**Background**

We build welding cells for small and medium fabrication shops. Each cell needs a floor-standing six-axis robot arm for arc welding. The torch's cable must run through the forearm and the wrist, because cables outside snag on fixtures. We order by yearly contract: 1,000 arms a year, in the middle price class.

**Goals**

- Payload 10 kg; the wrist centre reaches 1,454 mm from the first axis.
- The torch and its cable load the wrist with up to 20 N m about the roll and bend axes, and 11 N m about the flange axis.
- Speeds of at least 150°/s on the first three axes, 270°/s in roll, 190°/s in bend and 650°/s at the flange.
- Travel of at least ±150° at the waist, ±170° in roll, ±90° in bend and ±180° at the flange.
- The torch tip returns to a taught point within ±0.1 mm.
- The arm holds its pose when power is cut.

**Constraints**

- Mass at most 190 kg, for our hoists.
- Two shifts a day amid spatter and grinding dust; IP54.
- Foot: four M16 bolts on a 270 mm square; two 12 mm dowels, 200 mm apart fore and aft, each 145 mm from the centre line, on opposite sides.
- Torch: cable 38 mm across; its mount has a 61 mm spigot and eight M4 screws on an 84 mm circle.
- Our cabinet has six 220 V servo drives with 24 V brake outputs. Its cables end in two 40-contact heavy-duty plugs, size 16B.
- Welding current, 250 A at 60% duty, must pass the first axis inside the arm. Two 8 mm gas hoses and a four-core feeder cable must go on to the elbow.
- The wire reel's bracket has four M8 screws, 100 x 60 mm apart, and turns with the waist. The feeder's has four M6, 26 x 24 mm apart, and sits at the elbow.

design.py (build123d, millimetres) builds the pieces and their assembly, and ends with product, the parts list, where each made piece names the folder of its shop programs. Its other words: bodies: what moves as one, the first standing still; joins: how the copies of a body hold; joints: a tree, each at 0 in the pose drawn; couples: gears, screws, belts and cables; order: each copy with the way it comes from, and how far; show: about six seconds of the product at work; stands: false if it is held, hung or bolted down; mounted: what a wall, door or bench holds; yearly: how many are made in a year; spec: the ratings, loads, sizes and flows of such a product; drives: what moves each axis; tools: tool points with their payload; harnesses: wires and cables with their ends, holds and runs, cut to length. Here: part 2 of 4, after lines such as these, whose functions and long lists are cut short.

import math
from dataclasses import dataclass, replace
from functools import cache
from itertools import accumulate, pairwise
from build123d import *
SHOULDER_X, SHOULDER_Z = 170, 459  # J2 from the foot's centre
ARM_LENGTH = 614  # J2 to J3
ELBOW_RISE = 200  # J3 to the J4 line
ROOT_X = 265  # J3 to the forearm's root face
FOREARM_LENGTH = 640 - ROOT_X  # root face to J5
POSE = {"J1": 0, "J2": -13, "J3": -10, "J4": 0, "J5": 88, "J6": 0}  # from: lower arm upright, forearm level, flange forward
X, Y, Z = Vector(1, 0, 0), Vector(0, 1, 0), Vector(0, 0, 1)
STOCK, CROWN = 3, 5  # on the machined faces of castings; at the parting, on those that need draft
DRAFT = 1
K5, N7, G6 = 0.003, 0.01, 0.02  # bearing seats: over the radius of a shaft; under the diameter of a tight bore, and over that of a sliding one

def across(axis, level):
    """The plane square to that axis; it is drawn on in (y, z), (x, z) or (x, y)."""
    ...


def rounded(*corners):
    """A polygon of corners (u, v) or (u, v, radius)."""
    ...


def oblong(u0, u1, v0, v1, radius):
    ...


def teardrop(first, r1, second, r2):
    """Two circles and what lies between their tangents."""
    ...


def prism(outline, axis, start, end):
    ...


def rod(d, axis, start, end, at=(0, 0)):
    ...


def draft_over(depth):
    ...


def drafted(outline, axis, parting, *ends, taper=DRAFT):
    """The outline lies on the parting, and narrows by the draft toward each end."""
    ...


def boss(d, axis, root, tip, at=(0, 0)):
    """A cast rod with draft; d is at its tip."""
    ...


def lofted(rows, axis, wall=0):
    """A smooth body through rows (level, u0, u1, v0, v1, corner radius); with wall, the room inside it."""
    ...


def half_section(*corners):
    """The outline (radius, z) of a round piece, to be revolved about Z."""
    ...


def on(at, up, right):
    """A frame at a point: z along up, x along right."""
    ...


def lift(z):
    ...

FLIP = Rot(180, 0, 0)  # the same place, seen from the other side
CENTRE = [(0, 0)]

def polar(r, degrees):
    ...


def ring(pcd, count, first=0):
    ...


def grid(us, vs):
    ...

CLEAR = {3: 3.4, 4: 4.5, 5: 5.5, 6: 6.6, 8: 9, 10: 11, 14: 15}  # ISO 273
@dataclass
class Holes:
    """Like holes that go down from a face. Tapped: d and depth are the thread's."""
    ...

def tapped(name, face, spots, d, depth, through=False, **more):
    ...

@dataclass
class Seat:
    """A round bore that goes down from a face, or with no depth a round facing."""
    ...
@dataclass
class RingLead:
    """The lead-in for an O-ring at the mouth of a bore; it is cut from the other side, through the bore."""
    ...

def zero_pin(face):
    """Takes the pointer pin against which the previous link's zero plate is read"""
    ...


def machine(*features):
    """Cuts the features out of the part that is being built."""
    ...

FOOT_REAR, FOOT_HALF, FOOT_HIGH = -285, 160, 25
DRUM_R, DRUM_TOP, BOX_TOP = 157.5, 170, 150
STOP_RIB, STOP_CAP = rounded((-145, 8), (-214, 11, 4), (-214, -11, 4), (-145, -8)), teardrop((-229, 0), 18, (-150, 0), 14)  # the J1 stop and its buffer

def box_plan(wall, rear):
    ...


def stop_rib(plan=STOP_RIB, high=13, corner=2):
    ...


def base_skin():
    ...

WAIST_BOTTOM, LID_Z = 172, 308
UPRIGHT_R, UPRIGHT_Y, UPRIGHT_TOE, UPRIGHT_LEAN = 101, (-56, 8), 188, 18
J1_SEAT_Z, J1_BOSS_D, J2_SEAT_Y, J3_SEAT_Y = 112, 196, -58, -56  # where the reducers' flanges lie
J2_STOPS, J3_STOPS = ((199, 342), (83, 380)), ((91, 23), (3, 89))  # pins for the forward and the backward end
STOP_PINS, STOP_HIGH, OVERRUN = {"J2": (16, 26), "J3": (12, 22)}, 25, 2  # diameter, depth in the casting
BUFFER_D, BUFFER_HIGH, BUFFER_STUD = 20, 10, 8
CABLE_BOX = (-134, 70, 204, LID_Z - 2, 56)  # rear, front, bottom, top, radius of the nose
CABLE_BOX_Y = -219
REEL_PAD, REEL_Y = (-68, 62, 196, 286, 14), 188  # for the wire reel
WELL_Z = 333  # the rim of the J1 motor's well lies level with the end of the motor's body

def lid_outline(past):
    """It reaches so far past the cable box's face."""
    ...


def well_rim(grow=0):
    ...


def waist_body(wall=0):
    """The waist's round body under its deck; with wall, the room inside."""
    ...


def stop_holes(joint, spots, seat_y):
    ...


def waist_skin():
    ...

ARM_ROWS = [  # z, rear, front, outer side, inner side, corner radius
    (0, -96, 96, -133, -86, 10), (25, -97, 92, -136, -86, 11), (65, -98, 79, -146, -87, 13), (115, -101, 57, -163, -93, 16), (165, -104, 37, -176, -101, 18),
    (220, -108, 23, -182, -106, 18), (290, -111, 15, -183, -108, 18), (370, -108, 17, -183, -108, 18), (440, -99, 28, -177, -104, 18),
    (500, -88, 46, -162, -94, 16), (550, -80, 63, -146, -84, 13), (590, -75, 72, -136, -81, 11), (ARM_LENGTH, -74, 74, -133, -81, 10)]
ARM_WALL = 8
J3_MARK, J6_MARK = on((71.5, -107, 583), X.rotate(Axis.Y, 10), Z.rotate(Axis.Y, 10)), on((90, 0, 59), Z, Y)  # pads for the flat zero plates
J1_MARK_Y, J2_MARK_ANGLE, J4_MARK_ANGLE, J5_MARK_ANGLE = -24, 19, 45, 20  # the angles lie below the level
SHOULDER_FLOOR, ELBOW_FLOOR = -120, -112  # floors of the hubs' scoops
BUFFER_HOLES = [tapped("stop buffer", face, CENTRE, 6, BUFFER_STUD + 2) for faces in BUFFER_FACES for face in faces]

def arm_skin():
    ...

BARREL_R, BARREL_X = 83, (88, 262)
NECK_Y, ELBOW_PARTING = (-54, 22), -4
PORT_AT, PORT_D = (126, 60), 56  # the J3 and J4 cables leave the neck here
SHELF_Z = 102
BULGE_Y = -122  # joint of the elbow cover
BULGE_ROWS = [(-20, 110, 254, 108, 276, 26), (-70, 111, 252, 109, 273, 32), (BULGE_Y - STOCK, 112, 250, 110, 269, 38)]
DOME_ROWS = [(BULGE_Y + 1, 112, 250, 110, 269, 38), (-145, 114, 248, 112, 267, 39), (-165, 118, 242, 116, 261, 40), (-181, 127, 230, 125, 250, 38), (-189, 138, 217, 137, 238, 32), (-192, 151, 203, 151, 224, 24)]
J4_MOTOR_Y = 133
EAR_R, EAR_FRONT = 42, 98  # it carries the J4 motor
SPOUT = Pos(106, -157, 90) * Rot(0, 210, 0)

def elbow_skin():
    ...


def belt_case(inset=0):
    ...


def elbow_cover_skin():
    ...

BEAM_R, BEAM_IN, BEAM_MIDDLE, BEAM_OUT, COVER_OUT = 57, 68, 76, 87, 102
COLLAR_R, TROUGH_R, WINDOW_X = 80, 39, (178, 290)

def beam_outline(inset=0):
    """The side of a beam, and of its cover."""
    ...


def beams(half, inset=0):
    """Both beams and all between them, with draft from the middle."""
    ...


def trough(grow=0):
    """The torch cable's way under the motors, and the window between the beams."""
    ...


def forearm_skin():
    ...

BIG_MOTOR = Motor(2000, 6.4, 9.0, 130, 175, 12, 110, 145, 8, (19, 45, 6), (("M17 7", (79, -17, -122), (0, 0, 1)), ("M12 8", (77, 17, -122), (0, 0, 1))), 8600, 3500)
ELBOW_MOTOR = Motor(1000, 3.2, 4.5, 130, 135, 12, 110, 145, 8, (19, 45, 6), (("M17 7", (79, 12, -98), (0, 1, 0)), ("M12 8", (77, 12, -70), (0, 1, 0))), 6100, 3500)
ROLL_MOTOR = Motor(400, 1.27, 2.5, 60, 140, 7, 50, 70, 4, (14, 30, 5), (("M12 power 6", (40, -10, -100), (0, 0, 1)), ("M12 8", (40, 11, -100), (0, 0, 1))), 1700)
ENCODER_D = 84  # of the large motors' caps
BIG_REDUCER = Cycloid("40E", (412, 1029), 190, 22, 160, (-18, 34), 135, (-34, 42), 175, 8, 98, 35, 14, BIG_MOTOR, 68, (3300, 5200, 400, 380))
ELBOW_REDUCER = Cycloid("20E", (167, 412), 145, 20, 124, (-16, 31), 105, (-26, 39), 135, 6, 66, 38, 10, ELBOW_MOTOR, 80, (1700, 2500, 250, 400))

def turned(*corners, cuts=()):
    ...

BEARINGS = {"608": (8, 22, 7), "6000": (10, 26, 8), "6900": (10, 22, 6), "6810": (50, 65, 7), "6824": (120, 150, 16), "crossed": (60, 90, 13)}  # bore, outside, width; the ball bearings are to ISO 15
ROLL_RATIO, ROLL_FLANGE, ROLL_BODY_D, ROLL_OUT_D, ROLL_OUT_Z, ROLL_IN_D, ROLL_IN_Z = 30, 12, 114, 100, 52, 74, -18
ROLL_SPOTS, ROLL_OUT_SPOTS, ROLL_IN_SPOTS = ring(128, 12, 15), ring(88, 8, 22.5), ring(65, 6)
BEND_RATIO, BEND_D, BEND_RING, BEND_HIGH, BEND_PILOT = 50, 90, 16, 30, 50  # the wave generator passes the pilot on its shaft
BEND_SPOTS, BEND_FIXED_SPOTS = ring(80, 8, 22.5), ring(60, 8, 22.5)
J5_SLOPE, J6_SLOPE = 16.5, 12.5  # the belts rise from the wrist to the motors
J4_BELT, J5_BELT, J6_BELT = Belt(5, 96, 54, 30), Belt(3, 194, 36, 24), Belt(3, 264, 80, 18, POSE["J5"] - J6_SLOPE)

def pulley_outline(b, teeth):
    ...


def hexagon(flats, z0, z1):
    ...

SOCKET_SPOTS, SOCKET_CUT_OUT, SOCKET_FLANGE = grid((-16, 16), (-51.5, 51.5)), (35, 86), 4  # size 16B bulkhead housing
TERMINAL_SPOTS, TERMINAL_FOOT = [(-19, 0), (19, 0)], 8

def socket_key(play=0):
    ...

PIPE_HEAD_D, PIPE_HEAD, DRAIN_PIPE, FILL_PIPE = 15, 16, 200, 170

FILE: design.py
def make_grease_pipe(length):
    """M10x1 at both ends; it stands on its port at z = 0."""
    r = PIPE_HEAD_D / 2
    with BuildPart() as pipe:
        revolve(half_section((0, -8), (4.5, -8), (5, -7.5), (5, length - PIPE_HEAD), (r, length - PIPE_HEAD), (r, length - 5), (0, length - 5)), Axis.Z)
        add(hexagon(12.9, length - 5, length))
        add([rod(5, "Z", -8, length), rod(10, "Z", length - 10, length)], mode=Mode.SUBTRACT)
    return pipe.part


def make_drum_seal():
    """It stands in the drum's rebate, and its lip wipes the waist's faced underside. The lip is bent down 0.7 to 1.7 over the stack's tolerance, and is drawn at the least."""
    (bore, outside, depth), top = DRUM_SEAL, DRUM_SEAL_FREE - DRUM_SEAL[2] - (LIP_PRELOAD - SEAL_STACK)
    r, rim = bore / 2, outside / 2
    return turned((r, -depth), (rim, -depth), (rim, -0.5), (r + 1.6, -0.5), (rim + 3.3, top - 0.6), (rim + 3, top), (r, 0))


@cache
def make_stop_buffer():
    return turned((0, -BUFFER_STUD), (3, -BUFFER_STUD), (3, 0), (BUFFER_D / 2, 0), (BUFFER_D / 2, BUFFER_HIGH, 1.5), (0, BUFFER_HIGH))


def make_drive_rivet():
    return turned((0, -4.5), (1.2, -4.5), (1.52, -4), (1.52, 0), (3, 0), (2.2, 1.4), (0, 2))


STANDOFF, LEAD_POST = 10, 70
STANDOFFS = {STANDOFF: (3, 5.5, 3), LEAD_POST: (5, 10, 8)}  # length: thread, flats, length of the stud


@cache
def make_standoff(length):
    d, flats, stud = STANDOFFS[length]
    with BuildPart() as standoff:
        add([hexagon(flats, 0, length), rod(d, "Z", -stud, 0)])
        add(rod(d, "Z", length - 2 * d, length), mode=Mode.SUBTRACT)
    return standoff.part


# ---------------------------------------------------------------- what the three cycloidal joints share
# O-rings close the case's and the motor's pilots; the carrier's face is laid on flange sealant, and so are the wrist's caps and plate.
def reducer_housing(joint, c, seat, over=STOCK + 0.5):
    """The reducer's seat on one side of a housing, and the motor's pilot through it."""
    return [Seat(f"{joint} reducer face", seat, c.flange_d + 8, open_d=c.body_d - 12, over=over), Seat(f"{joint} reducer pilot", seat, c.body_d, 1 - c.body[0], c.body_d - 8, fit=True),
            Seat(f"{joint} motor pilot", seat * lift(14 - c.depth), c.motor.pilot, 15 + STOCK, c.motor.pilot - 8), RingLead(f"{joint} motor pilot", seat * lift(-c.depth) * FLIP, c.motor.pilot),
            tapped(f"{joint} reducer screws", seat, c.spots, c.screw, 16.5)]


def grease_room(c, seat):
    """Four bosses keep the motor's screws out of the grease."""
    r, pilot = c.body_d / 2 - 2, c.motor.pilot / 2 - STOCK
    with BuildPart() as room:
        revolve(half_section((0, 30), (r, 30), (r, 12 - c.depth, 1.5), (pilot, 12 - c.depth), (pilot, -c.depth - 30), (0, -c.depth - 30)), Axis.Z)
        add([rod(20, "Z", -c.depth, 27 - c.depth, at) for at in c.motor.spots], mode=Mode.SUBTRACT)
    return seat * room.part.solid()


def motor_screws(joint, flange, m):
    return tapped(f"{joint} motor screws", flange * FLIP, m.spots, m.screw, 2 * m.screw)


def bearing_seat(size):
    """Diameter and depth, for a large thin ring that slides: the reducer's own bearing locates the joint."""
    _, outside, width = BEARINGS[size]
    return outside + G6, width + 0.5


def grease_ports(name, face, spots, depth):
    return tapped(name, face, spots, 10, depth, through=True, fine=1)


def stop_pin_profile(joint):
    """Pressed in up to z = 0."""
    d, depth = STOP_PINS[joint]
    r = d / 2 + 0.015
    return (r - 0.5, -depth), (r, 1.5 - depth), (r, STOP_HIGH - 1), (r - 1, STOP_HIGH)


STOP_PIN_THREAD = tapped("for the puller", lift(STOP_HIGH), CENTRE, 5, 6)


@cache
def make_shoulder_stop_pin():
    return turned((0, -STOP_PINS["J2"][1]), *stop_pin_profile("J2"), (0, STOP_HIGH), cuts=[STOP_PIN_THREAD])


@cache
def make_elbow_stop_pin():
    return turned((0, -STOP_PINS["J3"][1]), *stop_pin_profile("J3"), (0, STOP_HIGH), cuts=[STOP_PIN_THREAD])


# ---------------------------------------------------------------- base
J1_SEAT = on((0, 0, J1_SEAT_Z), -Z, Y)
UNDERSIDE, REAR_FACE = on((0, 0, 0), -Z, X), on((FOOT_REAR, 0, 0), -X, -Y)
WEB = 20  # under the large carriers' screws
J1_WEB = J1_SEAT * lift(BIG_REDUCER.carrier[1] + WEB)
PEDESTAL = J1_SEAT * lift(BIG_REDUCER.carrier[1] - 4) * FLIP
REAR_OPENING = (-143, 143, 16, 134, 4)  # with the connector plate and all on it
J1_CARRIER_HOLES = Holes("J1 carrier screws", J1_WEB, BIG_REDUCER.out_spots, CLEAR[14], WEB + STOCK)
J1_PORT = grease_ports("J1 grease port", J1_WEB, CENTRE, WEB + STOCK)
J1_DRAIN = tapped("J1 drain", on((-97, 0, 58), -X, Y), CENTRE, 10, 10, fine=1, passage=95)  # a pipe leads it out through the connector plate
BOND_HOLE = tapped("earth bond", J1_DRAIN.face * Pos(0, 22, 0), CENTRE, 5, 8)
J1_ZERO_PIN = zero_pin(on((DRUM_R - 3.3, J1_MARK_Y, DRUM_TOP - 10), X, Y))
DRUM_SEAL, LIP_PRELOAD = (297, 304, 4), 1.2  # bore, outside, depth of its rebate
DRUM_SEAL_FREE, SEAL_STACK = DRUM_SEAL[2] + WAIST_BOTTOM - DRUM_TOP + LIP_PRELOAD, 0.5  # its free height; how far the waist's face strays
RING_FLOOR, REAR_WALL = 13, 14  # the connector plate's screws end blind in the rear wall
STOP_CAP_HOLE, STOP_CAP_GRIP = tapped("stop cap screw", Pos(-232, 0, BOX_TOP), CENTRE, 8, 7, True), 3.4
PLATE_HOLES = tapped("connector plate screws", REAR_FACE, grid((-150.5, 150.5), (30, 120)) + grid((-100, -30, 30, 100), (8, 142)), 5, 8)
LOOP_ANGLES = ((150, 134), (205, 223))  # where the clips of the harness and of the welding lead stand, in the base and under the waist
BASE_CLIP_HOLES = [tapped("clip screw", Rot(0, 0, angle) * Pos(112, 0, 20), CENTRE, 5, 15, True, sink=28, over=STOCK) for angle, _ in LOOP_ANGLES]  # a driver reaches them through the waist's slot
EARTH_HOLE = tapped("earth screw", on((-168, -146, FOOT_HIGH - 1.5), Z, X), CENTRE, 5, 10, sink=20, over=2)
ANCHOR_HOLES = Holes("anchor bolts M16", on((0, 0, FOOT_HIGH - 1.5), Z, X), grid((-135, 135), (-135, 135)), 18, FOOT_HIGH - 1.5, sink=32, over=2)
DOWEL_HOLES = Holes("dowel holes 12 H7", UNDERSIDE, [(-100, 145), (100, -145)], 12, FOOT_HIGH + 2, reamed=True)
BASE_CUTS = [
    Seat("face for the carrier screws", J1_WEB, 126), J1_CARRIER_HOLES, J1_PORT,
    Seat("pedestal", PEDESTAL, 190, open_d=120), Seat("carrier pilot", PEDESTAL, BIG_REDUCER.out_d, 4, fit=True), Seat("grease well", PEDESTAL * lift(-4), 50, 3, over=0.5),
    Seat("seal's rebate", lift(DRUM_TOP), *DRUM_SEAL[1:], 292, over=0.5), STOP_CAP_HOLE,
    ANCHOR_HOLES, DOWEL_HOLES, *BASE_CLIP_HOLES, EARTH_HOLE, PLATE_HOLES]


@cache
def base_rooms():
    """The cable ring with its tunnel to the rear, and the hollow under the pedestal."""
    top = PEDESTAL.position.Z + STOCK
    with BuildPart() as room:
        add(prism(box_plan(9, FOOT_REAR + REAR_WALL), "Z", 12, BOX_TOP - 7))
        add(rod(280, "Z", 0, 200), mode=Mode.SUBTRACT)
        revolve(half_section((0, top - 4), (62, top - 4), (64, top), (92, top), (96, RING_FLOOR, 6), (150, RING_FLOOR, 6), (148, DRUM_TOP + STOCK), (146, DRUM_TOP + 35), (0, DRUM_TOP + 35)), Axis.Z)
        add(prism(oblong(*REAR_OPENING), "X", FOOT_REAR - 30, FOOT_REAR + REAR_WALL + 2))
        add(J1_DRAIN.face * prism(oblong(-10, 10, -10, 50, 9), "Z", -12, 0), mode=Mode.SUBTRACT)
        add([hole.face * rod(26, "Z", -20, STOCK) for hole in BASE_CLIP_HOLES], mode=Mode.SUBTRACT)
        add([rod(30, "Z", RING_FLOOR - 1, RING_FLOOR + 5, at) for at in ring(230, 3, 180)])  # the core stands on three pads
    floor = J1_WEB.position.Z - STOCK
    return room.part, turned((0, -30), (138, -30), (140, -STOCK), (139, 5), (85, 5, 6), (81, floor, 8), (0, floor))


def make_base():
    with BuildPart() as base:
        add(base_skin())
        add(base_rooms(), mode=Mode.SUBTRACT)
        add(prism(rounded((FOOT_REAR, 0), (200, 0), (200, DRUM_TOP), (FOOT_REAR, DRUM_TOP)), "Y", -200, 200), mode=Mode.INTERSECT)
        machine(*BASE_CUTS, J1_DRAIN, BOND_HOLE, J1_ZERO_PIN)
    return base.part


def make_stop_cap():
    """The J1 buffer: 6 mm of polyurethane on each side of the rib."""
    with BuildPart() as cap:
        add(stop_rib(STOP_CAP, 16, 3))
        split(bisect_by=across("Z", BOX_TOP))
        add([stop_rib(), boss(2 * DRUM_R, "Z", DRUM_TOP, BOX_TOP)], mode=Mode.SUBTRACT)
        well = drafted(rounded((12, 12, 3), (-9.5, 12, 11), (-9.5, -12, 11), (12, -12, 3)), "Z", 20, STOP_CAP_GRIP)
        add([STOP_CAP_HOLE.face * room for room in (well, boss(CLEAR[8], "Z", 20, 0))], mode=Mode.SUBTRACT)
    return cap.part


# Self-adhesive film lines the ring's floor and outer wall, on which the sleeved J1 loops roll
LINER_T, LINER_R, LINER_Z, LINER_L, FLOOR_LINER = 1, 147, (17, 164), 700, (103, 143, 132)  # the floor's: inner and outer radius, degrees each way


def floor_liner_blank():
    inner, outer, half = FLOOR_LINER
    with BuildSketch() as blank:
        SlotArc(Edge.make_three_point_arc(*[polar((inner + outer) / 2, a) for a in (-half, 0, half)]), outer - inner)
    return blank.face()


def make_floor_liner():
    return sheet(floor_liner_blank(), LINER_T)


def rolled_strip(length, width, t, radius):
    """Its middle lies on the origin, and it curves down about an axis along y."""
    turn, axis = math.degrees(length / (radius + t / 2)), Axis((0, 0, -radius), Y)
    return Solid.revolve((across("X", 0) * rounded((-width / 2, 0), (width / 2, 0), (width / 2, t), (-width / 2, t))).rotate(axis, -turn / 2), turn, axis)


def make_wall_liner():
    with BuildPart() as liner:
        add(rolled_strip(LINER_L, LINER_Z[1] - LINER_Z[0], LINER_T, LINER_R))
    return liner.part


GASKET = 1  # its screws squeeze it by a fifth; it is drawn as cut
PANEL_T, BOX_COVER_T = 4, 3
CONNECTOR_PLATE = REAR_FACE * lift(GASKET)
PLATE_OUTLINE = (-157, 157, 2, 148, 5)
SOCKETS_AT, FEEDER_AT, TERMINAL_AT, GAS_AT = [(-117, 75), (-55, 75)], (0, 32), (70, 38), [(122, 55), (122, 95)]
DRAIN_AT, BOND_AT = (0, J1_DRAIN.face.position.Z), (-86, 40)
BOARD_AT, BOARD_SIZE, BOARD_SPOTS = (30, 99.5), (104, 66), grid((-47, 47), (-28, 28))
CONNECTOR_PLATE_THREADS = [
    tapped("socket screws", lift(PANEL_T), [(u + du, v + dv) for u, v in SOCKETS_AT for du, dv in SOCKET_SPOTS], 4, PANEL_T, True),
    tapped("terminal screws", Pos(*TERMINAL_AT, PANEL_T), TERMINAL_SPOTS, 4, PANEL_T, True), tapped("standoffs", Pos(*BOARD_AT, PANEL_T), BOARD_SPOTS, 3, PANEL_T, True),
    tapped("earth bond", lift(PANEL_T), [BOND_AT], 5, PANEL_T, True)]


def pierced(outline, *holes, windows=()):
    """A flat blank; holes are (diameter, spots)."""
    with BuildSketch() as blank:
        add(outline)
        for window in windows:
            add(window, mode=Mode.SUBTRACT)
        for d, spots in holes:
            with Locations(spots):
                Circle(d / 2, mode=Mode.SUBTRACT)
    return blank.face()


def sheet(blank, thickness, threads=()):
    with BuildPart() as plate:
        extrude(blank, thickness, dir=Z)
        machine(*threads)
    return plate.part


def connector_plate_blank():
    w, h = SOCKET_CUT_OUT
    return pierced(oblong(*PLATE_OUTLINE), (CLEAR[5], PLATE_HOLES.spots), (24.5, [TERMINAL_AT]), (14.5, GAS_AT), (16.5, [FEEDER_AT]), (20, [DRAIN_AT]),
                   windows=[oblong(u - w / 2, u + w / 2, v - h / 2, v + h / 2, 2) for u, v in SOCKETS_AT])


def make_connector_plate():
    return sheet(connector_plate_blank(), PANEL_T, CONNECTOR_PLATE_THREADS)


def base_gasket_blank():
    return pierced(oblong(*PLATE_OUTLINE), (CLEAR[5], PLATE_HOLES.spots), windows=[oblong(*REAR_OPENING)])


def make_base_gasket():
    return sheet(base_gasket_blank(), GASKET)


BOARD_T = 1.6
ENCODER_PLUGS = {joint: 9 * k - 38 for k, joint in enumerate(POSE)}


def encoder_nets(joint):
    return "SCREEN", "+5V", "GND", "VBAT", "GND", f"{joint}_SD+", f"{joint}_SD-"


def trunk_nets():
    return "+5V", "GND", *[net for joint in POSE for net in encoder_nets(joint)[5:]], "SCREEN"


def make_encoder_board():
    w, h = BOARD_SIZE
    return sheet(pierced(rounded((-w / 2, -h / 2), (w / 2, -h / 2), (w / 2, h / 2), (-w / 2, h / 2)), (3.2, BOARD_SPOTS), (2.6, [(25, -23.2), (37, 23.2)])), BOARD_T)


# ---------------------------------------------------------------- waist
WAIST_WALL, WAIST_FLOOR, LID_T = 7, 182, 2
J2_SEAT = on((SHOULDER_X, J2_SEAT_Y, SHOULDER_Z), -Y, X)
J1_MOTOR, J2_MOTOR = J1_SEAT * lift(-BIG_REDUCER.depth), J2_SEAT * lift(-BIG_REDUCER.depth) * Rot(0, 0, 180)
BOX_FACE, LID_FACE = across("Y", CABLE_BOX_Y).location, lift(LID_Z)
WAIST_GLAND = Pos(36, -192, 291)
LID_FRONT, LID_STEP, J2_FACE_FROM = -58, (-77.5, -120), 391  # where the facing cuts end
CONDUIT_D, GLAND_D, GLAND_L = 22, 34, 16
BOX_HOLES = tapped("box cover screws", BOX_FACE, [(-104, 213), (-6, 212), (62, 233), (-95, 299)], 5, 9)
WELD_OUTLET, BOX_GROMMET = (-95, 277), (4, 282)
LID_HOLES = tapped("lid screws", LID_FACE, [(-118, -200), (-100, -136), (-89, -20), (-89, 124), (-170, 82), (-212, 0), (-170, -80)], 5, 14, True)
WAIST_CLIP_HOLES = [Holes("clip screw", Rot(0, 0, angle) * on((141, 0, WAIST_FLOOR - 1.5), Z, -X), CENTRE, CLEAR[5], WAIST_FLOOR - 1.5 - WAIST_BOTTOM, sink=12, over=2) for _, angle in LOOP_ANGLES]  # under the lid
LID_CLIP = (-165, -25)
WELL_HOLES, WELL_GROMMET = tapped("well cover screws", lift(WELL_Z), grid((-42, 42), (-75, 105)), 4, 8), (44, 81)
PLUG_WAY, MOTOR_LEAD = 28, 9  # an M17 plug passes the covers' holes beside the other leads; bore of their grommets
J1_MOTOR_HOLES, J1_FILL = motor_screws("J1", J1_MOTOR, BIG_MOTOR), replace(grease_ports("J1 grease port", lift(J1_MOTOR.position.Z), [(-34, 71)], 12), over=2)  # a pipe leads it up through the well's cover
J2_ZERO_PIN = zero_pin(Pos(SHOULDER_X, 0, SHOULDER_Z) * Rot(0, J2_MARK_ANGLE, 0) * on((UPRIGHT_R, UPRIGHT_Y[0] + 9, 0), X, Z))
J2_FILL = grease_ports("J2 grease port", on((SHOULDER_X, -22, SHOULDER_Z + UPRIGHT_R), Z, X), CENTRE, 24)
GLAND_FACE, REEL_HOLES = Seat("gland face", WAIST_GLAND, 40, over=16), tapped("reel screws", on((-3, REEL_Y, 241), Y, X), grid((-50, 50), (-30, 30)), 8, 12)
WAIST_CUTS = [
    *reducer_housing("J1", BIG_REDUCER, J1_SEAT), *reducer_housing("J2", BIG_REDUCER, J2_SEAT, over=21),
    Seat("face over the drum", on((0, 0, WAIST_BOTTOM), -Z, X), 320, island=J1_BOSS_D + 18),
    Seat("J1 motor face", J1_MOTOR * FLIP, 168, open_d=BIG_MOTOR.pilot, over=5, behind=True), motor_screws("J2", J2_MOTOR, BIG_MOTOR),
    GLAND_FACE, Seat("gland hole", WAIST_GLAND, GLAND_D, GLAND_L + 5, over=0.5),
    Seat("face for the bush's lip", WAIST_GLAND * lift(-GLAND_L) * FLIP, GLAND_D + 4, open_d=GLAND_D, over=4, behind=True),
    REEL_HOLES, BOX_HOLES, LID_HOLES, stop_holes("J2", J2_STOPS, J2_SEAT_Y)]


def lid_opening():
    return pierced(rounded((-95, -122, 8), (-88, 114, 10), (-128, 108, 30), (-187, 54, 80), (-205, 0, 70), (-187, -53, 80), (-122, -118, 12)), (18, LID_HOLES.spots[2:3]))


def box_opening():
    (x0, x1, z0, z1, nose), w = CABLE_BOX, WAIST_WALL
    return rounded((x0 + w, z0 + w, 17), (x1 - w, z0 + w, 17), (x1 - w, z1 - 12, nose - w), (x0 + w, z1 - 12, 5))


@cache
def waist_rooms():
    with BuildPart() as box:
        add(prism(box_opening(), "Y", CABLE_BOX_Y - 30, -100))
        add([rod(14, "Y", CABLE_BOX_Y - STOCK, CABLE_BOX_Y + 16, at) for at in BOX_HOLES.spots] + [WAIST_GLAND * rod(48, "Z", -GLAND_L - 2, 20)], mode=Mode.SUBTRACT)
    with BuildPart() as room:
        add(waist_body(WAIST_WALL))
        split(bisect_by=across("Z", WAIST_FLOOR))
        add([prism(oblong(86, 300, *UPRIGHT_Y, 4), "Z", 100, 450), prism(oblong(*REEL_PAD), "Y", REEL_Y - 21, 220)], mode=Mode.SUBTRACT)  # the upright's walls run down to the floor
        add(prism(rounded((60, WAIST_FLOOR + 3), (176, WAIST_FLOOR + 3, 8), (208, 312, 12), (165, 354, 20), (100, 350, 12), (60, 300)), "Y", UPRIGHT_Y[0] + 9, UPRIGHT_Y[1] - 9))
        add(box.part)
        add(prism(well_rim(7), "Z", WELL_Z - 14, 420), mode=Mode.SUBTRACT)
        add(prism(well_rim(1.5), "Z", WELL_Z, WELL_Z + 32))  # the cover's seat is sunk where the deck rises
        add(prism(rounded((-68, -68, 14), (68, -68, 14), (68, 98, 24), (-68, 98, 24)), "Z", 250, 420))  # the J1 motor's well
        add(prism(lid_opening(), "Z", 280, LID_Z + 30))
        with BuildSketch(across("Z", WAIST_BOTTOM - 25)):  # the harness comes up from the base
            SlotArc(Edge.make_three_point_arc(polar(125, LOOP_ANGLES[0][0]), polar(125, 180), polar(125, LOOP_ANGLES[1][0])), 44)
        extrude(amount=45)
    return room.part, grease_room(BIG_REDUCER, J1_SEAT) + J1_FILL.places(-J1_FILL.depth)[0] * rod(15, "Z", -14, 0), grease_room(BIG_REDUCER, J2_SEAT)


def make_waist():
    with BuildPart() as waist:
        add(waist_skin())
        add(waist_rooms(), mode=Mode.SUBTRACT)
        add(prism(rounded((-300, CABLE_BOX_Y), (300, CABLE_BOX_Y), (300, REEL_Y), (-300, REEL_Y)), "Z", 0, 600), mode=Mode.INTERSECT)
        lid_seat = rounded((-260, -250), (LID_FRONT, -250), (LID_FRONT, LID_STEP[1]), LID_STEP, (LID_STEP[0], 170), (-260, 170))
        add([prism(lid_seat, "Z", LID_Z, LID_Z + 10), prism(oblong(20, 320, J2_FACE_FROM, 600, 25), "Y", J2_MOTOR.position.Y, 60)], mode=Mode.SUBTRACT)
        machine(*WAIST_CUTS, *WAIST_CLIP_HOLES, J1_MOTOR_HOLES, J1_FILL, J2_FILL, WELL_HOLES, J2_ZERO_PIN)
    return waist.part


def box_outline():
    x0, x1, z0, z1, nose = CABLE_BOX
    return rounded((x0, z0, 24), (x1, z0, 24), (x1, z1, nose), (x0, z1 + 1.5, 2))


def make_box_gasket():
    return sheet(pierced(box_outline(), (CLEAR[5], BOX_HOLES.spots), windows=[pierced(box_opening(), (14, BOX_HOLES.spots))]), GASKET)


def box_cover_blank():
    return pierced(box_outline(), (CLEAR[5], BOX_HOLES.spots), (14, [BOX_GROMMET]), (20.4, [WELD_OUTLET]), windows=[Pos(*WELD_OUTLET) * socket_key(0.15)])


def make_box_cover():
    return sheet(box_cover_blank(), BOX_COVER_T)


def waist_lid_blank():
    return pierced(lid_outline(GASKET + BOX_COVER_T), (CLEAR[5], [*LID_HOLES.spots, LID_CLIP]))


def make_waist_lid():
    return sheet(waist_lid_blank(), LID_T)


def make_lid_gasket():
    return sheet(pierced(waist_lid_blank(), windows=[lid_opening()]), GASKET)


RATING_BLANK = oblong(-150, -105, -108, -28, 3)


def make_rating_plate():
    return sheet(RATING_BLANK, MARK_T)


WELL_GASKET, WELL_GAP = 3, 2  # closed-cell foam, as cut and as squeezed; it lies on the rim and on the motor's end, and hugs the encoder's cap and the grease pipe


def well_blank(cap, pipe, grommet):
    return pierced(well_rim(), (CLEAR[4], WELL_HOLES.spots), (cap, CENTRE), (pipe, J1_FILL.spots), (grommet, [WELL_GROMMET]))


def make_well_gasket():
    return sheet(well_blank(ENCODER_D - 2, PIPE_HEAD_D - 0.6, PLUG_WAY + 3), WELL_GASKET)


def well_cover_blank():
    return well_blank(ENCODER_D + 2, PIPE_HEAD_D + 2, PLUG_WAY)


def make_well_cover():
    return sheet(well_cover_blank(), LID_T)


# ---------------------------------------------------------------- lower arm
J2_CARRIER, J3_CARRIER = on((0, J2_SEAT_Y, 0), -Y, X), on((0, J3_SEAT_Y, ARM_LENGTH), -Y, X)
J2_WEB, J3_WEB = on((0, SHOULDER_FLOOR + 1, 0), -Y, X), on((0, ELBOW_FLOOR + 1, ARM_LENGTH), -Y, X)  # spot faces
CLIP_SPOTS, CLIP_Y, BAR_Y = [(-52, 198), (-52, 403)], -179, -169  # the outer clips, and the harness bars inside
J2_CARRIER_HOLES = Holes("J2 carrier screws", J2_WEB, BIG_REDUCER.out_spots, CLEAR[14], WEB, sink=24, over=1)
J3_CARRIER_HOLES = Holes("J3 carrier screws", J3_WEB, ELBOW_REDUCER.out_spots, CLEAR[10], 17, sink=18, over=1)
J2_DRAIN, J3_DRAIN = grease_ports("J2 drain", J2_WEB * lift(1), [(17, -52)], 16), grease_ports("J3 drain", J3_WEB * lift(1), [(0, 36)], 13)
CLIP_HOLES = Holes("clip screws", across("Y", CLIP_Y).location, CLIP_SPOTS, CLEAR[6], BAR_Y - CLIP_Y, sink=28, over=5)


def hub_seat(joint, c, seat, hub_d):
    out = seat * lift(c.carrier[1]) * FLIP
    rim = c.carrier[1] - c.flange - c.screw - 1.5  # clear of the case's screw heads
    return [Seat(f"{joint} hub face", out * lift(rim), hub_d + 8, open_d=c.out_d - 12, over=9), Seat(f"{joint} room for the case", out * lift(rim), c.body_d + 4, rim - 5, c.out_d - 12, over=0.5),
            Seat(f"{joint} carrier pilot", out * lift(5), c.out_d, 5, fit=True)]


ARM_CUTS = [*hub_seat("J2", BIG_REDUCER, J2_CARRIER, 2 * ARM_ROWS[0][2]), *hub_seat("J3", ELBOW_REDUCER, J3_CARRIER, 2 * ARM_ROWS[-1][2]),
            J2_CARRIER_HOLES, J3_CARRIER_HOLES, CLIP_HOLES]


def hub_recess(c, seat, drain):
    """As cast, with a grease channel from the middle to the drain."""
    return seat * (rod(c.out_d - 8, "Z", 0, c.carrier[1] - STOCK) + prism(teardrop((0, 0), 13, drain.spots[0], 8), "Z", 1, c.carrier[1] + 5))


@cache
def arm_rooms():
    with BuildPart() as room:
        add(lofted(ARM_ROWS[1:-1], "Z", ARM_WALL))
        add(prism(rounded((-150, 74), (150, 125), (150, 497), (-150, 575)), "Y", -200, 0), mode=Mode.INTERSECT)
        add([prism(oblong(x - 12, x + 12, z - 12, z + 12, 5), "Y", -190, BAR_Y) for x, z in CLIP_SPOTS], mode=Mode.SUBTRACT)
    return room.part, hub_recess(BIG_REDUCER, J2_CARRIER, J2_DRAIN), hub_recess(ELBOW_REDUCER, J3_CARRIER, J3_DRAIN)

def make_lower_arm():
    with BuildPart() as arm:
        add(arm_skin())
        add(arm_rooms(), mode=Mode.SUBTRACT)
        machine(*ARM_CUTS, J2_DRAIN, J3_DRAIN, *BUFFER_HOLES)
    return arm.part


CLIP_GRIP = 9
CABLE_CLIP = ((3.3, 0), (13, 0), (13, 7), (10.5, 7), (10.5, 13), (13, 13), (13, 20), (11, 22), (5.5, 22), (5.5, CLIP_GRIP), (3.3, CLIP_GRIP))  # the welding cable is strapped to its groove


@cache
def make_cable_clip():
    return turned(*CABLE_CLIP)


BAR_T = 6
BAR_THREAD = tapped("clip screw", lift(BAR_T), CENTRE, 6, BAR_T, True)


def harness_bar_blank():
    """A T: the harness is tied along its head."""
    return rounded((-9, -9, 3), (13, -9, 2), (13, -16, 2), (27, -16, 2), (27, 16, 2), (13, 16, 2), (13, 9, 2), (-9, 9, 3))


@cache
def make_harness_bar():
    return sheet(harness_bar_blank(), BAR_T, [BAR_THREAD])


MARK_L, MARK_W, MARK_T = 50, 12, 0.8
MARK_TICKS = {u: 5 if u else 9 for u in range(-20, 21, 5)}  # place: length
MARK_LINES = [((u, 1 - MARK_W / 2), (u, 1 - MARK_W / 2 + long)) for u, long in MARK_TICKS.items()]
MARK_BLANK = Face.make_rect(MARK_L, MARK_W)


@cache
def make_zero_plate(radius=0):
    """Flat, or rolled to lie on a hub of that radius."""
    with BuildPart() as plate:
        if radius:
            turn = math.degrees(MARK_L / (radius + MARK_T / 2))
            add(rolled_strip(MARK_L, MARK_W, MARK_T, radius))
        else:
            Box(MARK_L, MARK_W, MARK_T, align=(Align.CENTER, Align.CENTER, Align.MIN))
        for u, long in MARK_TICKS.items():
            with Locations((lift(-radius) * Rot(0, turn * u / MARK_L, 0) * lift(radius) if radius else Pos(u, 0, 0)) * Pos(0, (long - MARK_W) / 2 + 1, MARK_T)):
                Box(0.2, long, 0.6, mode=Mode.SUBTRACT)
    return plate.part


def make_shoulder_zero_plate():
    return make_zero_plate(ARM_ROWS[0][2])


def make_roll_zero_plate():
    return make_zero_plate(BARREL_R)


def make_wrist_zero_plate():
    return make_zero_plate(BEAM_R)


# ---------------------------------------------------------------- elbow
ELBOW_WALL, ROLL_SEAT_X, CHAMBER_X = 6, 100, (118, 240)
J3_SEAT = on((0, J3_SEAT_Y, 0), -Y, X)
J3_MOTOR = J3_SEAT * lift(-ELBOW_REDUCER.depth) * Rot(0, 0, -90)  # its sockets hang underneath


def on_j4(x):
    """On the J4 line, looking forward, with u toward the motor."""
    return on((x, 0, ELBOW_RISE), X, Y)


def round_j4(angle, x, r):
    """On a drum about the x axis, so many degrees below the motor's side, looking outward."""
    return Rot(-angle, 0, 0) * on((x, r, 0), Y, -Z)


BARREL_RIVET = Holes("witness rivet", lift(ELBOW_RISE) * round_j4(118, 257, BARREL_R), CENTRE, 3, 5, through=False)
J3_ZERO_PIN = zero_pin(on(Vector(J3_MARK.position.X, 0, J3_MARK.position.Z - ARM_LENGTH).normalized() * 80.5 + Y * NECK_Y[0], -Y, X))
BULGE_FACE, PORT_FACE = across("Y", BULGE_Y).location, on((PORT_AT[0], NECK_Y[1] + 2, PORT_AT[1]), Y, X)
J4_PLATE_T, J4_PLATE_SPOTS = 6, grid((-36,), (-38, 38)) + [(35, 0)]
J4_PLATE = on_j4(EAR_FRONT) * Pos(J4_BELT.centres, 0, 0)
J4_MOTOR = J4_PLATE * lift(J4_PLATE_T) * FLIP * Rot(0, 0, 90)
ROLL_HOLES = tapped("J4 reducer screws", on_j4(ROLL_SEAT_X) * FLIP, ROLL_SPOTS, 4, 10)
BELT_COVER_HOLES = tapped("belt cover screws", on_j4(BARREL_X[0]) * FLIP, [polar(76.5, a) for a in (80, 145, 215, 280)] + [(J4_MOTOR_Y + 12, v) for v in (-34, 34)], 4, EAR_FRONT - BARREL_X[0])
J4_PLATE_HOLES = tapped("J4 motor plate screws", J4_PLATE * lift(BARREL_X[0] - EAR_FRONT) * FLIP, J4_PLATE_SPOTS, 5, EAR_FRONT - BARREL_X[0] + STOCK, True)
DOME_HOLES = tapped("elbow cover screws", BULGE_FACE, [(235, 216), (235, 168), (185, 125), (127, 226), (185, 254)], 5, 10)
DOME_LUG = 12  # width of the lugs for these screws: slim enough to be fed through the wall
PORT_HOLES = tapped("port cover screws", PORT_FACE, ring(45, 3), 4, 8)
CABLE_WAY_D, CABLE_WAY_L = 16, 20  # the wrist motors' plugs pass it one after another
PORT_BORE = 33
GUARD_X, GUARD_T, GUARD_SEAT, GUARD_FOOT, GUARD_FEET = 170, 2, 86, 17, (48, -62)  # the coil's side; from the J4 line to its pads; from the coil's side to its screws, and their heights
GUARD_HOLES = tapped("coil guard screws", on((GUARD_X - GUARD_FOOT, -GUARD_SEAT, ELBOW_RISE), -Y, X), grid((0,), GUARD_FEET), 5, 9, sink=26, over=2)
POST_HOLE = tapped("lead post", on((102, NECK_Y[1] - 1, 18), Y, X), CENTRE, 5, 9, sink=13, over=1)  # the J3 lead is clipped to it
OUTLET_FACE = on((BULGE_ROWS[-1][1] + 1, -102, 0), -X, Z)
GAS_OUTLETS = tapped("gas unions", OUTLET_FACE, [(152, 0), (176, 0)], 14, 9, True, fine=1, sink=22, over=2)
FEEDER_OUTLET = tapped("feeder socket", OUTLET_FACE, [(202, 0)], 16, 9, True, fine=1, sink=24, over=2)
FEEDER_HOLES = tapped("wire feeder's bracket", lift(SHELF_Z), grid((-28, -2), (-16, 8)), 6, 12)
J3_FILL = replace(grease_ports("J3 grease port", on((0, -24, -80), -Z, X), CENTRE, 21), sink=16, over=4)
ELBOW_CUTS = [
    *reducer_housing("J3", ELBOW_REDUCER, J3_SEAT), Seat("J3 motor face", J3_MOTOR * FLIP, 162, open_d=100), motor_screws("J3", J3_MOTOR, ELBOW_MOTOR),
    Seat("J4 reducer recess", on_j4(BARREL_X[0]) * FLIP, 140, ROLL_SEAT_X - BARREL_X[0], 104, over=0.5), Seat("J4 reducer pilot", on_j4(ROLL_SEAT_X) * FLIP, ROLL_BODY_D, 19, 104, fit=True, in_line=True),
    Seat("barrel mouth", on_j4(BARREL_X[1]), 172, open_d=136, over=CROWN + 0.5), Seat("J4 front bearing", on_j4(BARREL_X[1]), *bearing_seat("6824"), 136, fit=True),
    Seat("port face", PORT_FACE, PORT_D + 2, open_d=28), ROLL_HOLES, BELT_COVER_HOLES, J4_PLATE_HOLES, DOME_HOLES, PORT_HOLES, GUARD_HOLES, POST_HOLE, GAS_OUTLETS, FEEDER_OUTLET, J3_FILL,
    stop_holes("J3", J3_STOPS, J3_SEAT_Y)]
EAR_FROM = 86  # the ear's front is milled from here outward


def dome_lug(spot):
    root = oblong(*BULGE_ROWS[-1][1:]).outer_wire().closest_points(spot)[0]
    return prism(teardrop(spot, DOME_LUG / 2, (root.X, root.Y), DOME_LUG / 2), "Y", BULGE_Y - STOCK, BULGE_Y + 18)


@cache
def elbow_rooms():
    w = ELBOW_WALL
    with BuildPart() as room:
        add([rod(2 * BARREL_R - 14, "X", CHAMBER_X[0] + 0.5, CHAMBER_X[1], (0, ELBOW_RISE)), rod(ROLL_BODY_D - 6, "X", 55, 130, (0, ELBOW_RISE)), rod(141, "X", 230, 295, (0, ELBOW_RISE))])
        _, x0, x1, z0, z1, r = BULGE_ROWS[-1]
        add(prism(oblong(x0 + w, CHAMBER_X[1] - 1, z0 + w, z1 - w, r - w), "Y", BULGE_Y - 30, -30))
        add(prism(oblong(x0 + w, x1 - w, z0 + w, z1 - w, r - w), "Y", BULGE_Y - 30, -BARREL_R))  # outside the barrel, the bulge's front wall is as thin as the others
        add(prism(rounded((90, 34, 8), (136, 32, 20), (232, 128), (232, 150), (130, 150), (130, 80, 20), (80, 70, 8)), "Y", NECK_Y[0] + 7, NECK_Y[1] - 10))
        add(rod(PORT_BORE, "Y", 0, 55, PORT_AT))
        add([dome_lug(spot) for spot in DOME_HOLES.spots], mode=Mode.SUBTRACT)
        add([place * prism(teardrop((0, 0), 9, (0, reach), 9), "Z", -15, GUARD_HOLES.over) for place, reach in zip(GUARD_HOLES.places(), (30, -30))], mode=Mode.SUBTRACT)
        add(OUTLET_FACE * prism(oblong(140, 214, -12, 12, 10), "Z", -FEEDER_OUTLET.depth, 0), mode=Mode.SUBTRACT)  # a pad for the fittings' whole threads
    return room.part, grease_room(ELBOW_REDUCER, J3_SEAT), rod(58, "X", 60, 120, (J4_MOTOR_Y, ELBOW_RISE))


def make_elbow_housing():
    with BuildPart() as elbow:
        add(elbow_skin())
        add(elbow_rooms(), mode=Mode.SUBTRACT)
        split(bisect_by=across("Y", BULGE_Y), keep=Keep.BOTTOM)
        add([prism(belt_case(-4), "X", 70, BARREL_X[0]), prism(oblong(EAR_FROM, 200, 120, 280, 1), "X", EAR_FRONT, EAR_FRONT + 10)], mode=Mode.SUBTRACT)
        machine(*ELBOW_CUTS, FEEDER_HOLES, J3_ZERO_PIN, BARREL_RIVET)
    return elbow.part


DOME_GRIP, DOME_WALL = 12, 4.5
DOME_SCREW_HOLES = Holes("cover screws", BULGE_FACE * lift(DOME_GRIP), DOME_HOLES.spots, CLEAR[5], DOME_GRIP, sink=10, over=58)
ELBOW_COVER_CUTS = [DOME_SCREW_HOLES, Seat("gland hole", SPOUT, GLAND_D, GLAND_L + 1, 26, over=0.5)]


@cache
def elbow_cover_rooms():
    with BuildPart() as room:
        add(lofted([(y + DOME_WALL, *rest) for y, *rest in DOME_ROWS], "Y", DOME_WALL))
        loft([SPOUT * lift(-depth) * oblong(-half, half, -20, 20, 18) for depth, half in ((GLAND_L, 21), (45, 24), (80, 31))])
        add(SPOUT * rod(28, "Z", -20, 25))
        add([rod(25, "Y", -200, -100, at) for at in DOME_HOLES.spots], mode=Mode.SUBTRACT)
    return room.part,


def make_elbow_cover():
    with BuildPart() as cover:
        add(elbow_cover_skin())
        add(elbow_cover_rooms(), mode=Mode.SUBTRACT)
        split(bisect_by=across("Y", BULGE_Y - GASKET))
        machine(*ELBOW_COVER_CUTS)
    return cover.part


def elbow_gasket_blank():
    _, x0, x1, z0, z1, r = BULGE_ROWS[-1]
    return pierced(oblong(x0, x1, z0, z1, r), (CLEAR[5], DOME_HOLES.spots), windows=[pierced(oblong(x0 + 6, x1 - 6, z0 + 6, z1 - 6, r - 6), (22, DOME_HOLES.spots))])


def make_elbow_gasket():
    return sheet(elbow_gasket_blank(), GASKET)


def port_blank(hole=PLUG_WAY):
    return pierced(Face(Wire.make_circle(PORT_D / 2)), (CLEAR[4], PORT_HOLES.spots), (hole, CENTRE))


def make_port_cover():
    return sheet(port_blank(), LID_T)


def make_port_gasket():
    return sheet(port_blank(PORT_BORE), GASKET)


# The coil guard stands still between the wrist harness's coil and the spindle's flange and screw heads. It straddles the spindle, and two harnesses are tied to it
GUARD_BEND, GUARD_TIES = GUARD_SEAT - GUARD_T, {"barrel": (72, 48), "neck": (70, -58)}  # it is bent with a radius of one thickness


def tie_slot(u, v):
    return oblong(u - 2.5, u + 2.5, v - 2.5, v + 2.5, 1)


def quarter_bend(x, y, half):
    """Sheet that runs along x is folded up from there."""
    return Solid.revolve(across("X", x) * rounded((y - half, 0), (y + half, 0), (y + half, GUARD_T), (y - half, GUARD_T)), 90, Axis((x, 0, 2 * GUARD_T), -Y))


def guard_wall():
    slots = [tie_slot(u, v + side) for u, v in GUARD_TIES.values() for side in (-5, 5)]
    return pierced(rounded((GUARD_BEND, -71), (GUARD_BEND, 57), (60, 60, 30), (-40, 60, 12), (-68, 34, 5), (34, 34, 33), (34, -34, 33), (-70, -34, 5), (-22, -71, 30)),
                   windows=[*slots, oblong(GUARD_BEND - 6, 100, GUARD_FEET[1] + 9, GUARD_FEET[0] - 9, 3)])


def guard_foot(root, screw, v):
    return pierced(rounded((root, v - 9), (screw + 8, v - 9, 8), (screw + 8, v + 9, 8), (root, v + 9)), (CLEAR[5], [(screw, v)]))


def make_coil_guard():
    with BuildPart() as guard:
        extrude(guard_wall(), GUARD_T, dir=Z)
        for v in GUARD_FEET:
            add(quarter_bend(GUARD_BEND, v, 9))
            extrude(on((GUARD_SEAT, 0, 0), -X, Z) * guard_foot(2 * GUARD_T, GUARD_FOOT, v), GUARD_T, dir=X)
    return guard.part


BELT_COVER_X, SLEEVE_D, SLEEVE_SEAL = 56, 55, (55, 68, 6)
BELT_COVER_SCREW_HOLES = Holes("cover screws", BELT_COVER_HOLES.face * lift(24), BELT_COVER_HOLES.spots, CLEAR[4], 24, sink=8.5, over=9)
BELT_COVER_CUTS = [BELT_COVER_SCREW_HOLES, Seat("seal face", on_j4(BELT_COVER_X - 1) * FLIP, 84, open_d=50), Seat("seal seat", on_j4(BELT_COVER_X - 1) * FLIP, *SLEEVE_SEAL[1:], 54, fit=True),
                   Seat("way for the sleeve", on_j4(BELT_COVER_X + 5) * FLIP, 59, 4, 54, over=0.5)]


@cache
def belt_cover_bodies():
    """Its outside as cast, and the room in it."""
    parting = BARREL_X[0] + 2
    with BuildPart() as room:
        extrude(across("X", parting) * belt_case(4.5), BELT_COVER_X + 4.5 - parting, taper=2)
        fillet(room.edges().group_by(Axis.X)[0], 3)
        add([on_j4(BELT_COVER_X + 1) * Solid.make_cone(40, 38, 7)] + [place * Solid.make_cone(5.6, 6.8, 34) for place in BELT_COVER_HOLES.places(-2)], mode=Mode.SUBTRACT)
        add(on_j4(BELT_COVER_X - 15) * Solid.make_cone(27, 28, 24))
    with BuildPart() as skin:
        extrude(across("X", parting) * belt_case(), BELT_COVER_X - parting, taper=DRAFT)
        fillet(skin.edges().group_by(Axis.X)[0], 6)
        add(on_j4(BELT_COVER_X - 3) * Solid.make_cone(39, 41, 4))
    return skin.part, room.part


def make_belt_cover():
    skin, room = belt_cover_bodies()
    with BuildPart() as cover:
        add(skin)
        add(room, mode=Mode.SUBTRACT)
        split(bisect_by=across("X", BARREL_X[0]), keep=Keep.BOTTOM)
        machine(*BELT_COVER_CUTS)
    return cover.part


def slotted(outline, motor, spots, screw):
    """A motor's plate; the slots let the belt be tensioned."""
    slots = [teardrop((u - 1.5, v), CLEAR[screw] / 2, (u + 1.5, v), CLEAR[screw] / 2) for u, v in spots]
    return pierced(outline, (motor.pilot + 0.3, CENTRE), windows=slots)


J4_PLATE_THREADS = tapped("motor screws", lift(J4_PLATE_T), ROLL_MOTOR.spots, 4, J4_PLATE_T, True)


def roll_motor_plate_blank():
    return slotted(rounded((-45, -47, 6), (-26, -47, 10), (30, -31, 6), (44, -9, 8), (44, 9, 8), (30, 31, 6), (-26, 47, 10), (-45, 47, 6)), ROLL_MOTOR, J4_PLATE_SPOTS, 5)


def make_roll_motor_plate():
    return sheet(roll_motor_plate_blank(), J4_PLATE_T, [J4_PLATE_THREADS])


# The J4 spindle, from the reducer's output face
SPINDLE_L = ROOT_X - ROLL_SEAT_X - ROLL_OUT_Z
J4_BORE, ROOT_PILOT, ROOT_SPOTS, CABLE_WAY, ROOT_DOWEL = 50, 58, ring(68, 8), [(-50, 0)], [(0, -52)]
SPINDLE_OUTSIDE = ((53, -3), (53, 8), (31, 8), (31, SPINDLE_L - 20), (59.2, SPINDLE_L - 20), (60 + 2 * K5, SPINDLE_L - 19.2), (60 + 2 * K5, SPINDLE_L - 3), (63, SPINDLE_L - 3), (63, SPINDLE_L), (ROOT_PILOT / 2 - 0.02, SPINDLE_L),
                   (ROOT_PILOT / 2 - 0.02, SPINDLE_L + 3), (ROOT_PILOT / 2 - 0.5, SPINDLE_L + 3.5))
SPINDLE_INSIDE = ((ROLL_OUT_D / 2, -3), (ROLL_OUT_D / 2, 0), (SLEEVE_D / 2, 0), (SLEEVE_D / 2, 14), (J4_BORE / 2, 14), (J4_BORE / 2, SPINDLE_L + 3.5))
CHEEK_HOLES = Holes("coil cheek screws", lift(SPINDLE_L - 6.5), grid((53,), (-6, 6)), CLEAR[3], CABLE_WAY_L - 6.5, sink=6, over=6.5)
SPINDLE_HOLES = [Holes("reducer screws", FLIP, ROLL_OUT_SPOTS, CLEAR[5], 8), Holes("ways for the key", lift(SPINDLE_L), ROLL_OUT_SPOTS, 9.5, 20), Holes("cable way", lift(SPINDLE_L), CABLE_WAY, CABLE_WAY_D, CABLE_WAY_L),
                 tapped("forearm screws", lift(SPINDLE_L), ROOT_SPOTS, 5, 12), Holes("dowel", lift(SPINDLE_L), ROOT_DOWEL, 5, 8, through=False, reamed=True), CHEEK_HOLES]


def make_roll_spindle():
    return turned(*SPINDLE_OUTSIDE, *SPINDLE_INSIDE[::-1], cuts=SPINDLE_HOLES)


# The coil cheek turns with the spindle, on a leg from its front disc, and keeps the coil's turns upright against the guard.
# The coil's end is tied to it, and goes on through the slot with which it straddles the neck
CHEEK_R, CHEEK_BEND, CHEEK_HALF, CHEEK_HIGH, CHEEK_FOOT, CHEEK_TIE = 68, 61, 11, 33, 13, Rot(0, 0, -135) * Pos(50, 0, 0)
CHEEK_THREADS = tapped("coil cheek screws", lift(CHEEK_HIGH), CHEEK_HOLES.spots, 3, GUARD_T, True)


def cheek_blank(tip):
    """Its leg lies flat, and ends at tip. The spindle's screws pass the round holes."""
    disc = pierced(Face(Wire.make_circle(CHEEK_R)), (9.5, ROLL_OUT_SPOTS),
                   windows=[teardrop((0, 0), 32, (-CHEEK_R, 0), 33), CHEEK_TIE * tie_slot(6.5, 0), oblong(CHEEK_BEND - 3, 90, -90, 90, 1)])
    with BuildSketch() as blank:
        add(disc)
        fillet([v for v in blank.vertices() if abs(Vector(v).length - CHEEK_R) < 0.01], 6)
        add(rounded((CHEEK_BEND - 5, -CHEEK_HALF), (tip, -CHEEK_HALF), (tip, CHEEK_HALF), (CHEEK_BEND - 5, CHEEK_HALF)))
    return blank.face()


def make_coil_cheek():
    t, root, leg, toe = GUARD_T, CHEEK_BEND - 2, CHEEK_BEND + 2 * GUARD_T, CHEEK_BEND - CHEEK_FOOT
    with BuildPart() as cheek:
        extrude(cheek_blank(root), t, dir=Z)
        add(prism(rounded((root, 0), (leg, 0, 2 * t), (leg, CHEEK_HIGH, 2 * t), (toe, CHEEK_HIGH), (toe, CHEEK_HIGH - t), (leg - t, CHEEK_HIGH - t, t), (leg - t, t, t), (root, t)), "Y", -CHEEK_HALF, CHEEK_HALF))
        machine(CHEEK_THREADS)
    return cheek.part


SLEEVE_L = ROLL_SEAT_X + ROLL_OUT_Z + 14 - (BELT_COVER_X - 4)
ROLL_SLEEVE_OUTSIDE = ((SLEEVE_D / 2 - 0.8, 0), (SLEEVE_D / 2, 1.5), (SLEEVE_D / 2, SLEEVE_L - 16),  # the seal's track, then the s6 seat
                       (SLEEVE_D / 2 + 0.03, SLEEVE_L - 15), (SLEEVE_D / 2 + 0.03, SLEEVE_L - 1), (SLEEVE_D / 2 - 0.5, SLEEVE_L))
ROLL_SLEEVE_INSIDE = ((J4_BORE / 2 + 0.8, 0), (J4_BORE / 2, 0.8), (J4_BORE / 2, SLEEVE_L))


def make_roll_sleeve():
    return turned(*ROLL_SLEEVE_OUTSIDE, *ROLL_SLEEVE_INSIDE[::-1])


ROLL_PULLEY_R = J4_BELT.radius(J4_BELT.driven) - J4_BELT.land
ROLL_PULLEY_OUTSIDE = ((ROLL_PULLEY_R, -2), (ROLL_PULLEY_R, 10.5))
ROLL_PULLEY_INSIDE = ((ROLL_IN_D / 2, -2), (ROLL_IN_D / 2, 0), (28.5, 0), (28.5, 10.5))
ROLL_PULLEY_HOLES = Holes("pulley screws", lift(10.5), ROLL_IN_SPOTS, CLEAR[3], 10.5)


def make_roll_pulley():  # HTD 5M
    with BuildPart() as pulley:
        extrude(lift(-2) * pulley_outline(J4_BELT, J4_BELT.driven), 12.5)
        revolve(half_section((0, -2), *ROLL_PULLEY_INSIDE, (0, 10.5)), Axis.Z, mode=Mode.SUBTRACT)
        machine(ROLL_PULLEY_HOLES)
    return pulley.part


# ---------------------------------------------------------------- forearm
FOREARM_WALL, ROOT_WALL, MOTOR_Y, BELT_Y, CAP_Y, TRUNNION_Y = 5, 15, 70, 88.5, 75, 78
ROOT_FACE, CORED_BORES = on((0, 0, 0), X, Y), (42, 55)  # for the J5 cap and the support bearing
COVER_SPOTS = [(422, -20), (322, -39.5), (222, -16), (124, 6.5), (34, -21), (13, 58), (100, 98.5), (222, 81.5), (340, 59)]
MOTOR_PLATE_T, WRIST_PLATE_SPOTS = 5, [(-29.5, 0), (29.5, 0)]


def on_j5(y):
    """On the J5 axis, looking outward, with u along the belt toward its motor."""
    return on((FOREARM_LENGTH, y, 0), Y * math.copysign(1, y), (-X).rotate(Axis.Y, J6_SLOPE if y > 0 else J5_SLOPE))


J5_PLATE, J6_PLATE = on_j5(-MOTOR_Y) * Pos(J5_BELT.centres, 0, 0), on_j5(MOTOR_Y) * Pos(J6_BELT.centres, 0, 0)
J5_MOTOR, J6_MOTOR = J5_PLATE, J6_PLATE * Rot(0, 0, 180)
ROOT_HOLES = Holes("forearm screws", ROOT_FACE * FLIP, ROOT_SPOTS, CLEAR[5], ROOT_WALL)
COVER_HOLES = [tapped("cover screws", on((0, side * BEAM_OUT, 0), Y * side, X), [(x, -side * z) for x, z in COVER_SPOTS], 4, 8) for side in (-1, 1)]
WRIST_MOTOR_HOLES = [tapped("motor plate screws", plate, WRIST_PLATE_SPOTS, 4, 8, True, sink=14, over=STOCK) for plate in (J5_PLATE, J6_PLATE)]
J4_ZERO_PIN = zero_pin(round_j4(J4_MARK_ANGLE, 6, COLLAR_R))
FOREARM_CUTS = [
    Seat("root face", ROOT_FACE * FLIP, 166, open_d=40, over=CROWN + 0.5), Seat("root bore", ROOT_FACE * FLIP, J4_BORE, ROOT_WALL + 3, 42, over=0.5), Seat("root pilot", ROOT_FACE * FLIP, ROOT_PILOT, 4, J4_BORE, fit=True),
    Seat("face for the root screws", ROOT_FACE * lift(ROOT_WALL), 77, open_d=J4_BORE, over=4, behind=True), ROOT_HOLES,
    Holes("cable way", ROOT_FACE * FLIP, CABLE_WAY, CABLE_WAY_D + 2, 13, through=False), Holes("dowel", ROOT_FACE * FLIP, [(u, -v) for u, v in ROOT_DOWEL], 5, 7, through=False, reamed=True),
    Seat("J5 cap face", on_j5(-CAP_Y), 82, open_d=38), Seat("J5 cap pilot", on_j5(-CAP_Y), BEND_PILOT, CAP_Y - BEAM_IN + 4, 40, fit=True, in_line=True),
    Seat("J5 reducer face", on_j5(-BEAM_IN + 0.5) * FLIP, 82, open_d=BEND_PILOT, over=4, behind=True), Holes("J5 cap screws", on_j5(-CAP_Y), BEND_FIXED_SPOTS, CLEAR[3], 8),
    Seat("support bearing face", on_j5(TRUNNION_Y), 80, open_d=50), Seat("support bearing shoulder", on_j5(TRUNNION_Y), 61, 11, 52, over=0.5), Seat("support bearing", on_j5(TRUNNION_Y), *bearing_seat("6810"), 61, fit=True),
    *COVER_HOLES, *WRIST_MOTOR_HOLES]


def beam_opening(wall):
    return pierced(beam_outline(wall), (12, COVER_SPOTS))


def screw_rib(spot, half):
    """It runs along the wall between two of the covers' screws, with draft toward the middle."""
    root = beam_outline().outer_wire().closest_points(spot)[0]
    return Solid.make_loft([(across("Y", y) * teardrop(spot, r, (root.X, root.Y), r + 2)).outer_wire() for y in (-half, 0, half) for r in [4.5 + draft_over(abs(y))]], ruled=True)


@cache
def forearm_rooms():
    with BuildPart() as room:
        add(beams(BEAM_OUT + 30, FOREARM_WALL))
        add([screw_rib(spot, BEAM_OUT + 30) for spot in COVER_SPOTS], mode=Mode.SUBTRACT)
        add(trough(FOREARM_WALL), mode=Mode.SUBTRACT)
        for plate in (J5_PLATE, J6_PLATE):
            with BuildPart(mode=Mode.SUBTRACT):  # a bulkhead for each motor
                add([plate * prism(oblong(-39, 39, -100, 100, 1), "Z", -8, -2)] + [plate * rod(11, "Z", -8, STOCK - 1, at) for at in WRIST_PLATE_SPOTS])
                add(plate * prism(oblong(-24.5, 24.5, -23, 23, 3), "Z", -9, 9), mode=Mode.SUBTRACT)
        add([on_j5(-BEAM_IN) * rod(78, "Z", 0, CAP_Y - BEAM_IN + STOCK), on_j5(BEAM_IN) * rod(76, "Z", 0, TRUNNION_Y - BEAM_IN + STOCK)], mode=Mode.SUBTRACT)
        add([on_j5(y) * rod(d, "Z", -BEAM_IN, 20) for y, d in zip((-BEAM_IN, BEAM_IN), CORED_BORES)])
    return room.part,


def make_forearm():
    with BuildPart() as forearm:
        add(forearm_skin())
        add(forearm_rooms(), mode=Mode.SUBTRACT)
        add(prism(oblong(-50, 500, -150, 150, 1), "Y", -BEAM_OUT, BEAM_OUT), mode=Mode.INTERSECT)
        machine(*FOREARM_CUTS, J4_ZERO_PIN)
    return forearm.part


TROUGH_LINER_X, TROUGH_LINER_L, TROUGH_LINER_R = (24, 176), 117, TROUGH_R - LINER_T  # self-adhesive film, on which the torch cable slides


def make_trough_liner():
    with BuildPart() as liner:
        add(rolled_strip(TROUGH_LINER_L, TROUGH_LINER_X[1] - TROUGH_LINER_X[0], LINER_T, TROUGH_LINER_R))
    return liner.part


COVER_GRIP = 6  # from the beam to the screw heads


def cover_screw_holes(side):
    holes = COVER_HOLES[side > 0]
    return Holes("cover screws", holes.face * lift(COVER_GRIP), holes.spots, CLEAR[4], COVER_GRIP, sink=8, over=COVER_OUT - BEAM_OUT - COVER_GRIP)


@cache
def forearm_cover_bodies(side):
    """Its outside as cast, and the room in it."""
    def dish(rows):
        return Solid.make_loft([(across("Y", side * y) * beam_outline(inset)).outer_wire() for y, inset in rows])

    with BuildPart() as room:
        add(dish([(BEAM_OUT - 1, 4), (COVER_OUT - 3.5, 5.5)]))
        add([place * Solid.make_cone(5.6, 6.4, COVER_OUT - BEAM_OUT) for place in COVER_HOLES[side > 0].places(-3)], mode=Mode.SUBTRACT)
    return dish([(BEAM_OUT - 1, 0), (COVER_OUT - 12, 0.15), (COVER_OUT - 8, 0.4), (COVER_OUT - 4, 1.3), (COVER_OUT - 1, 3.8), (COVER_OUT, 7)]), room.part
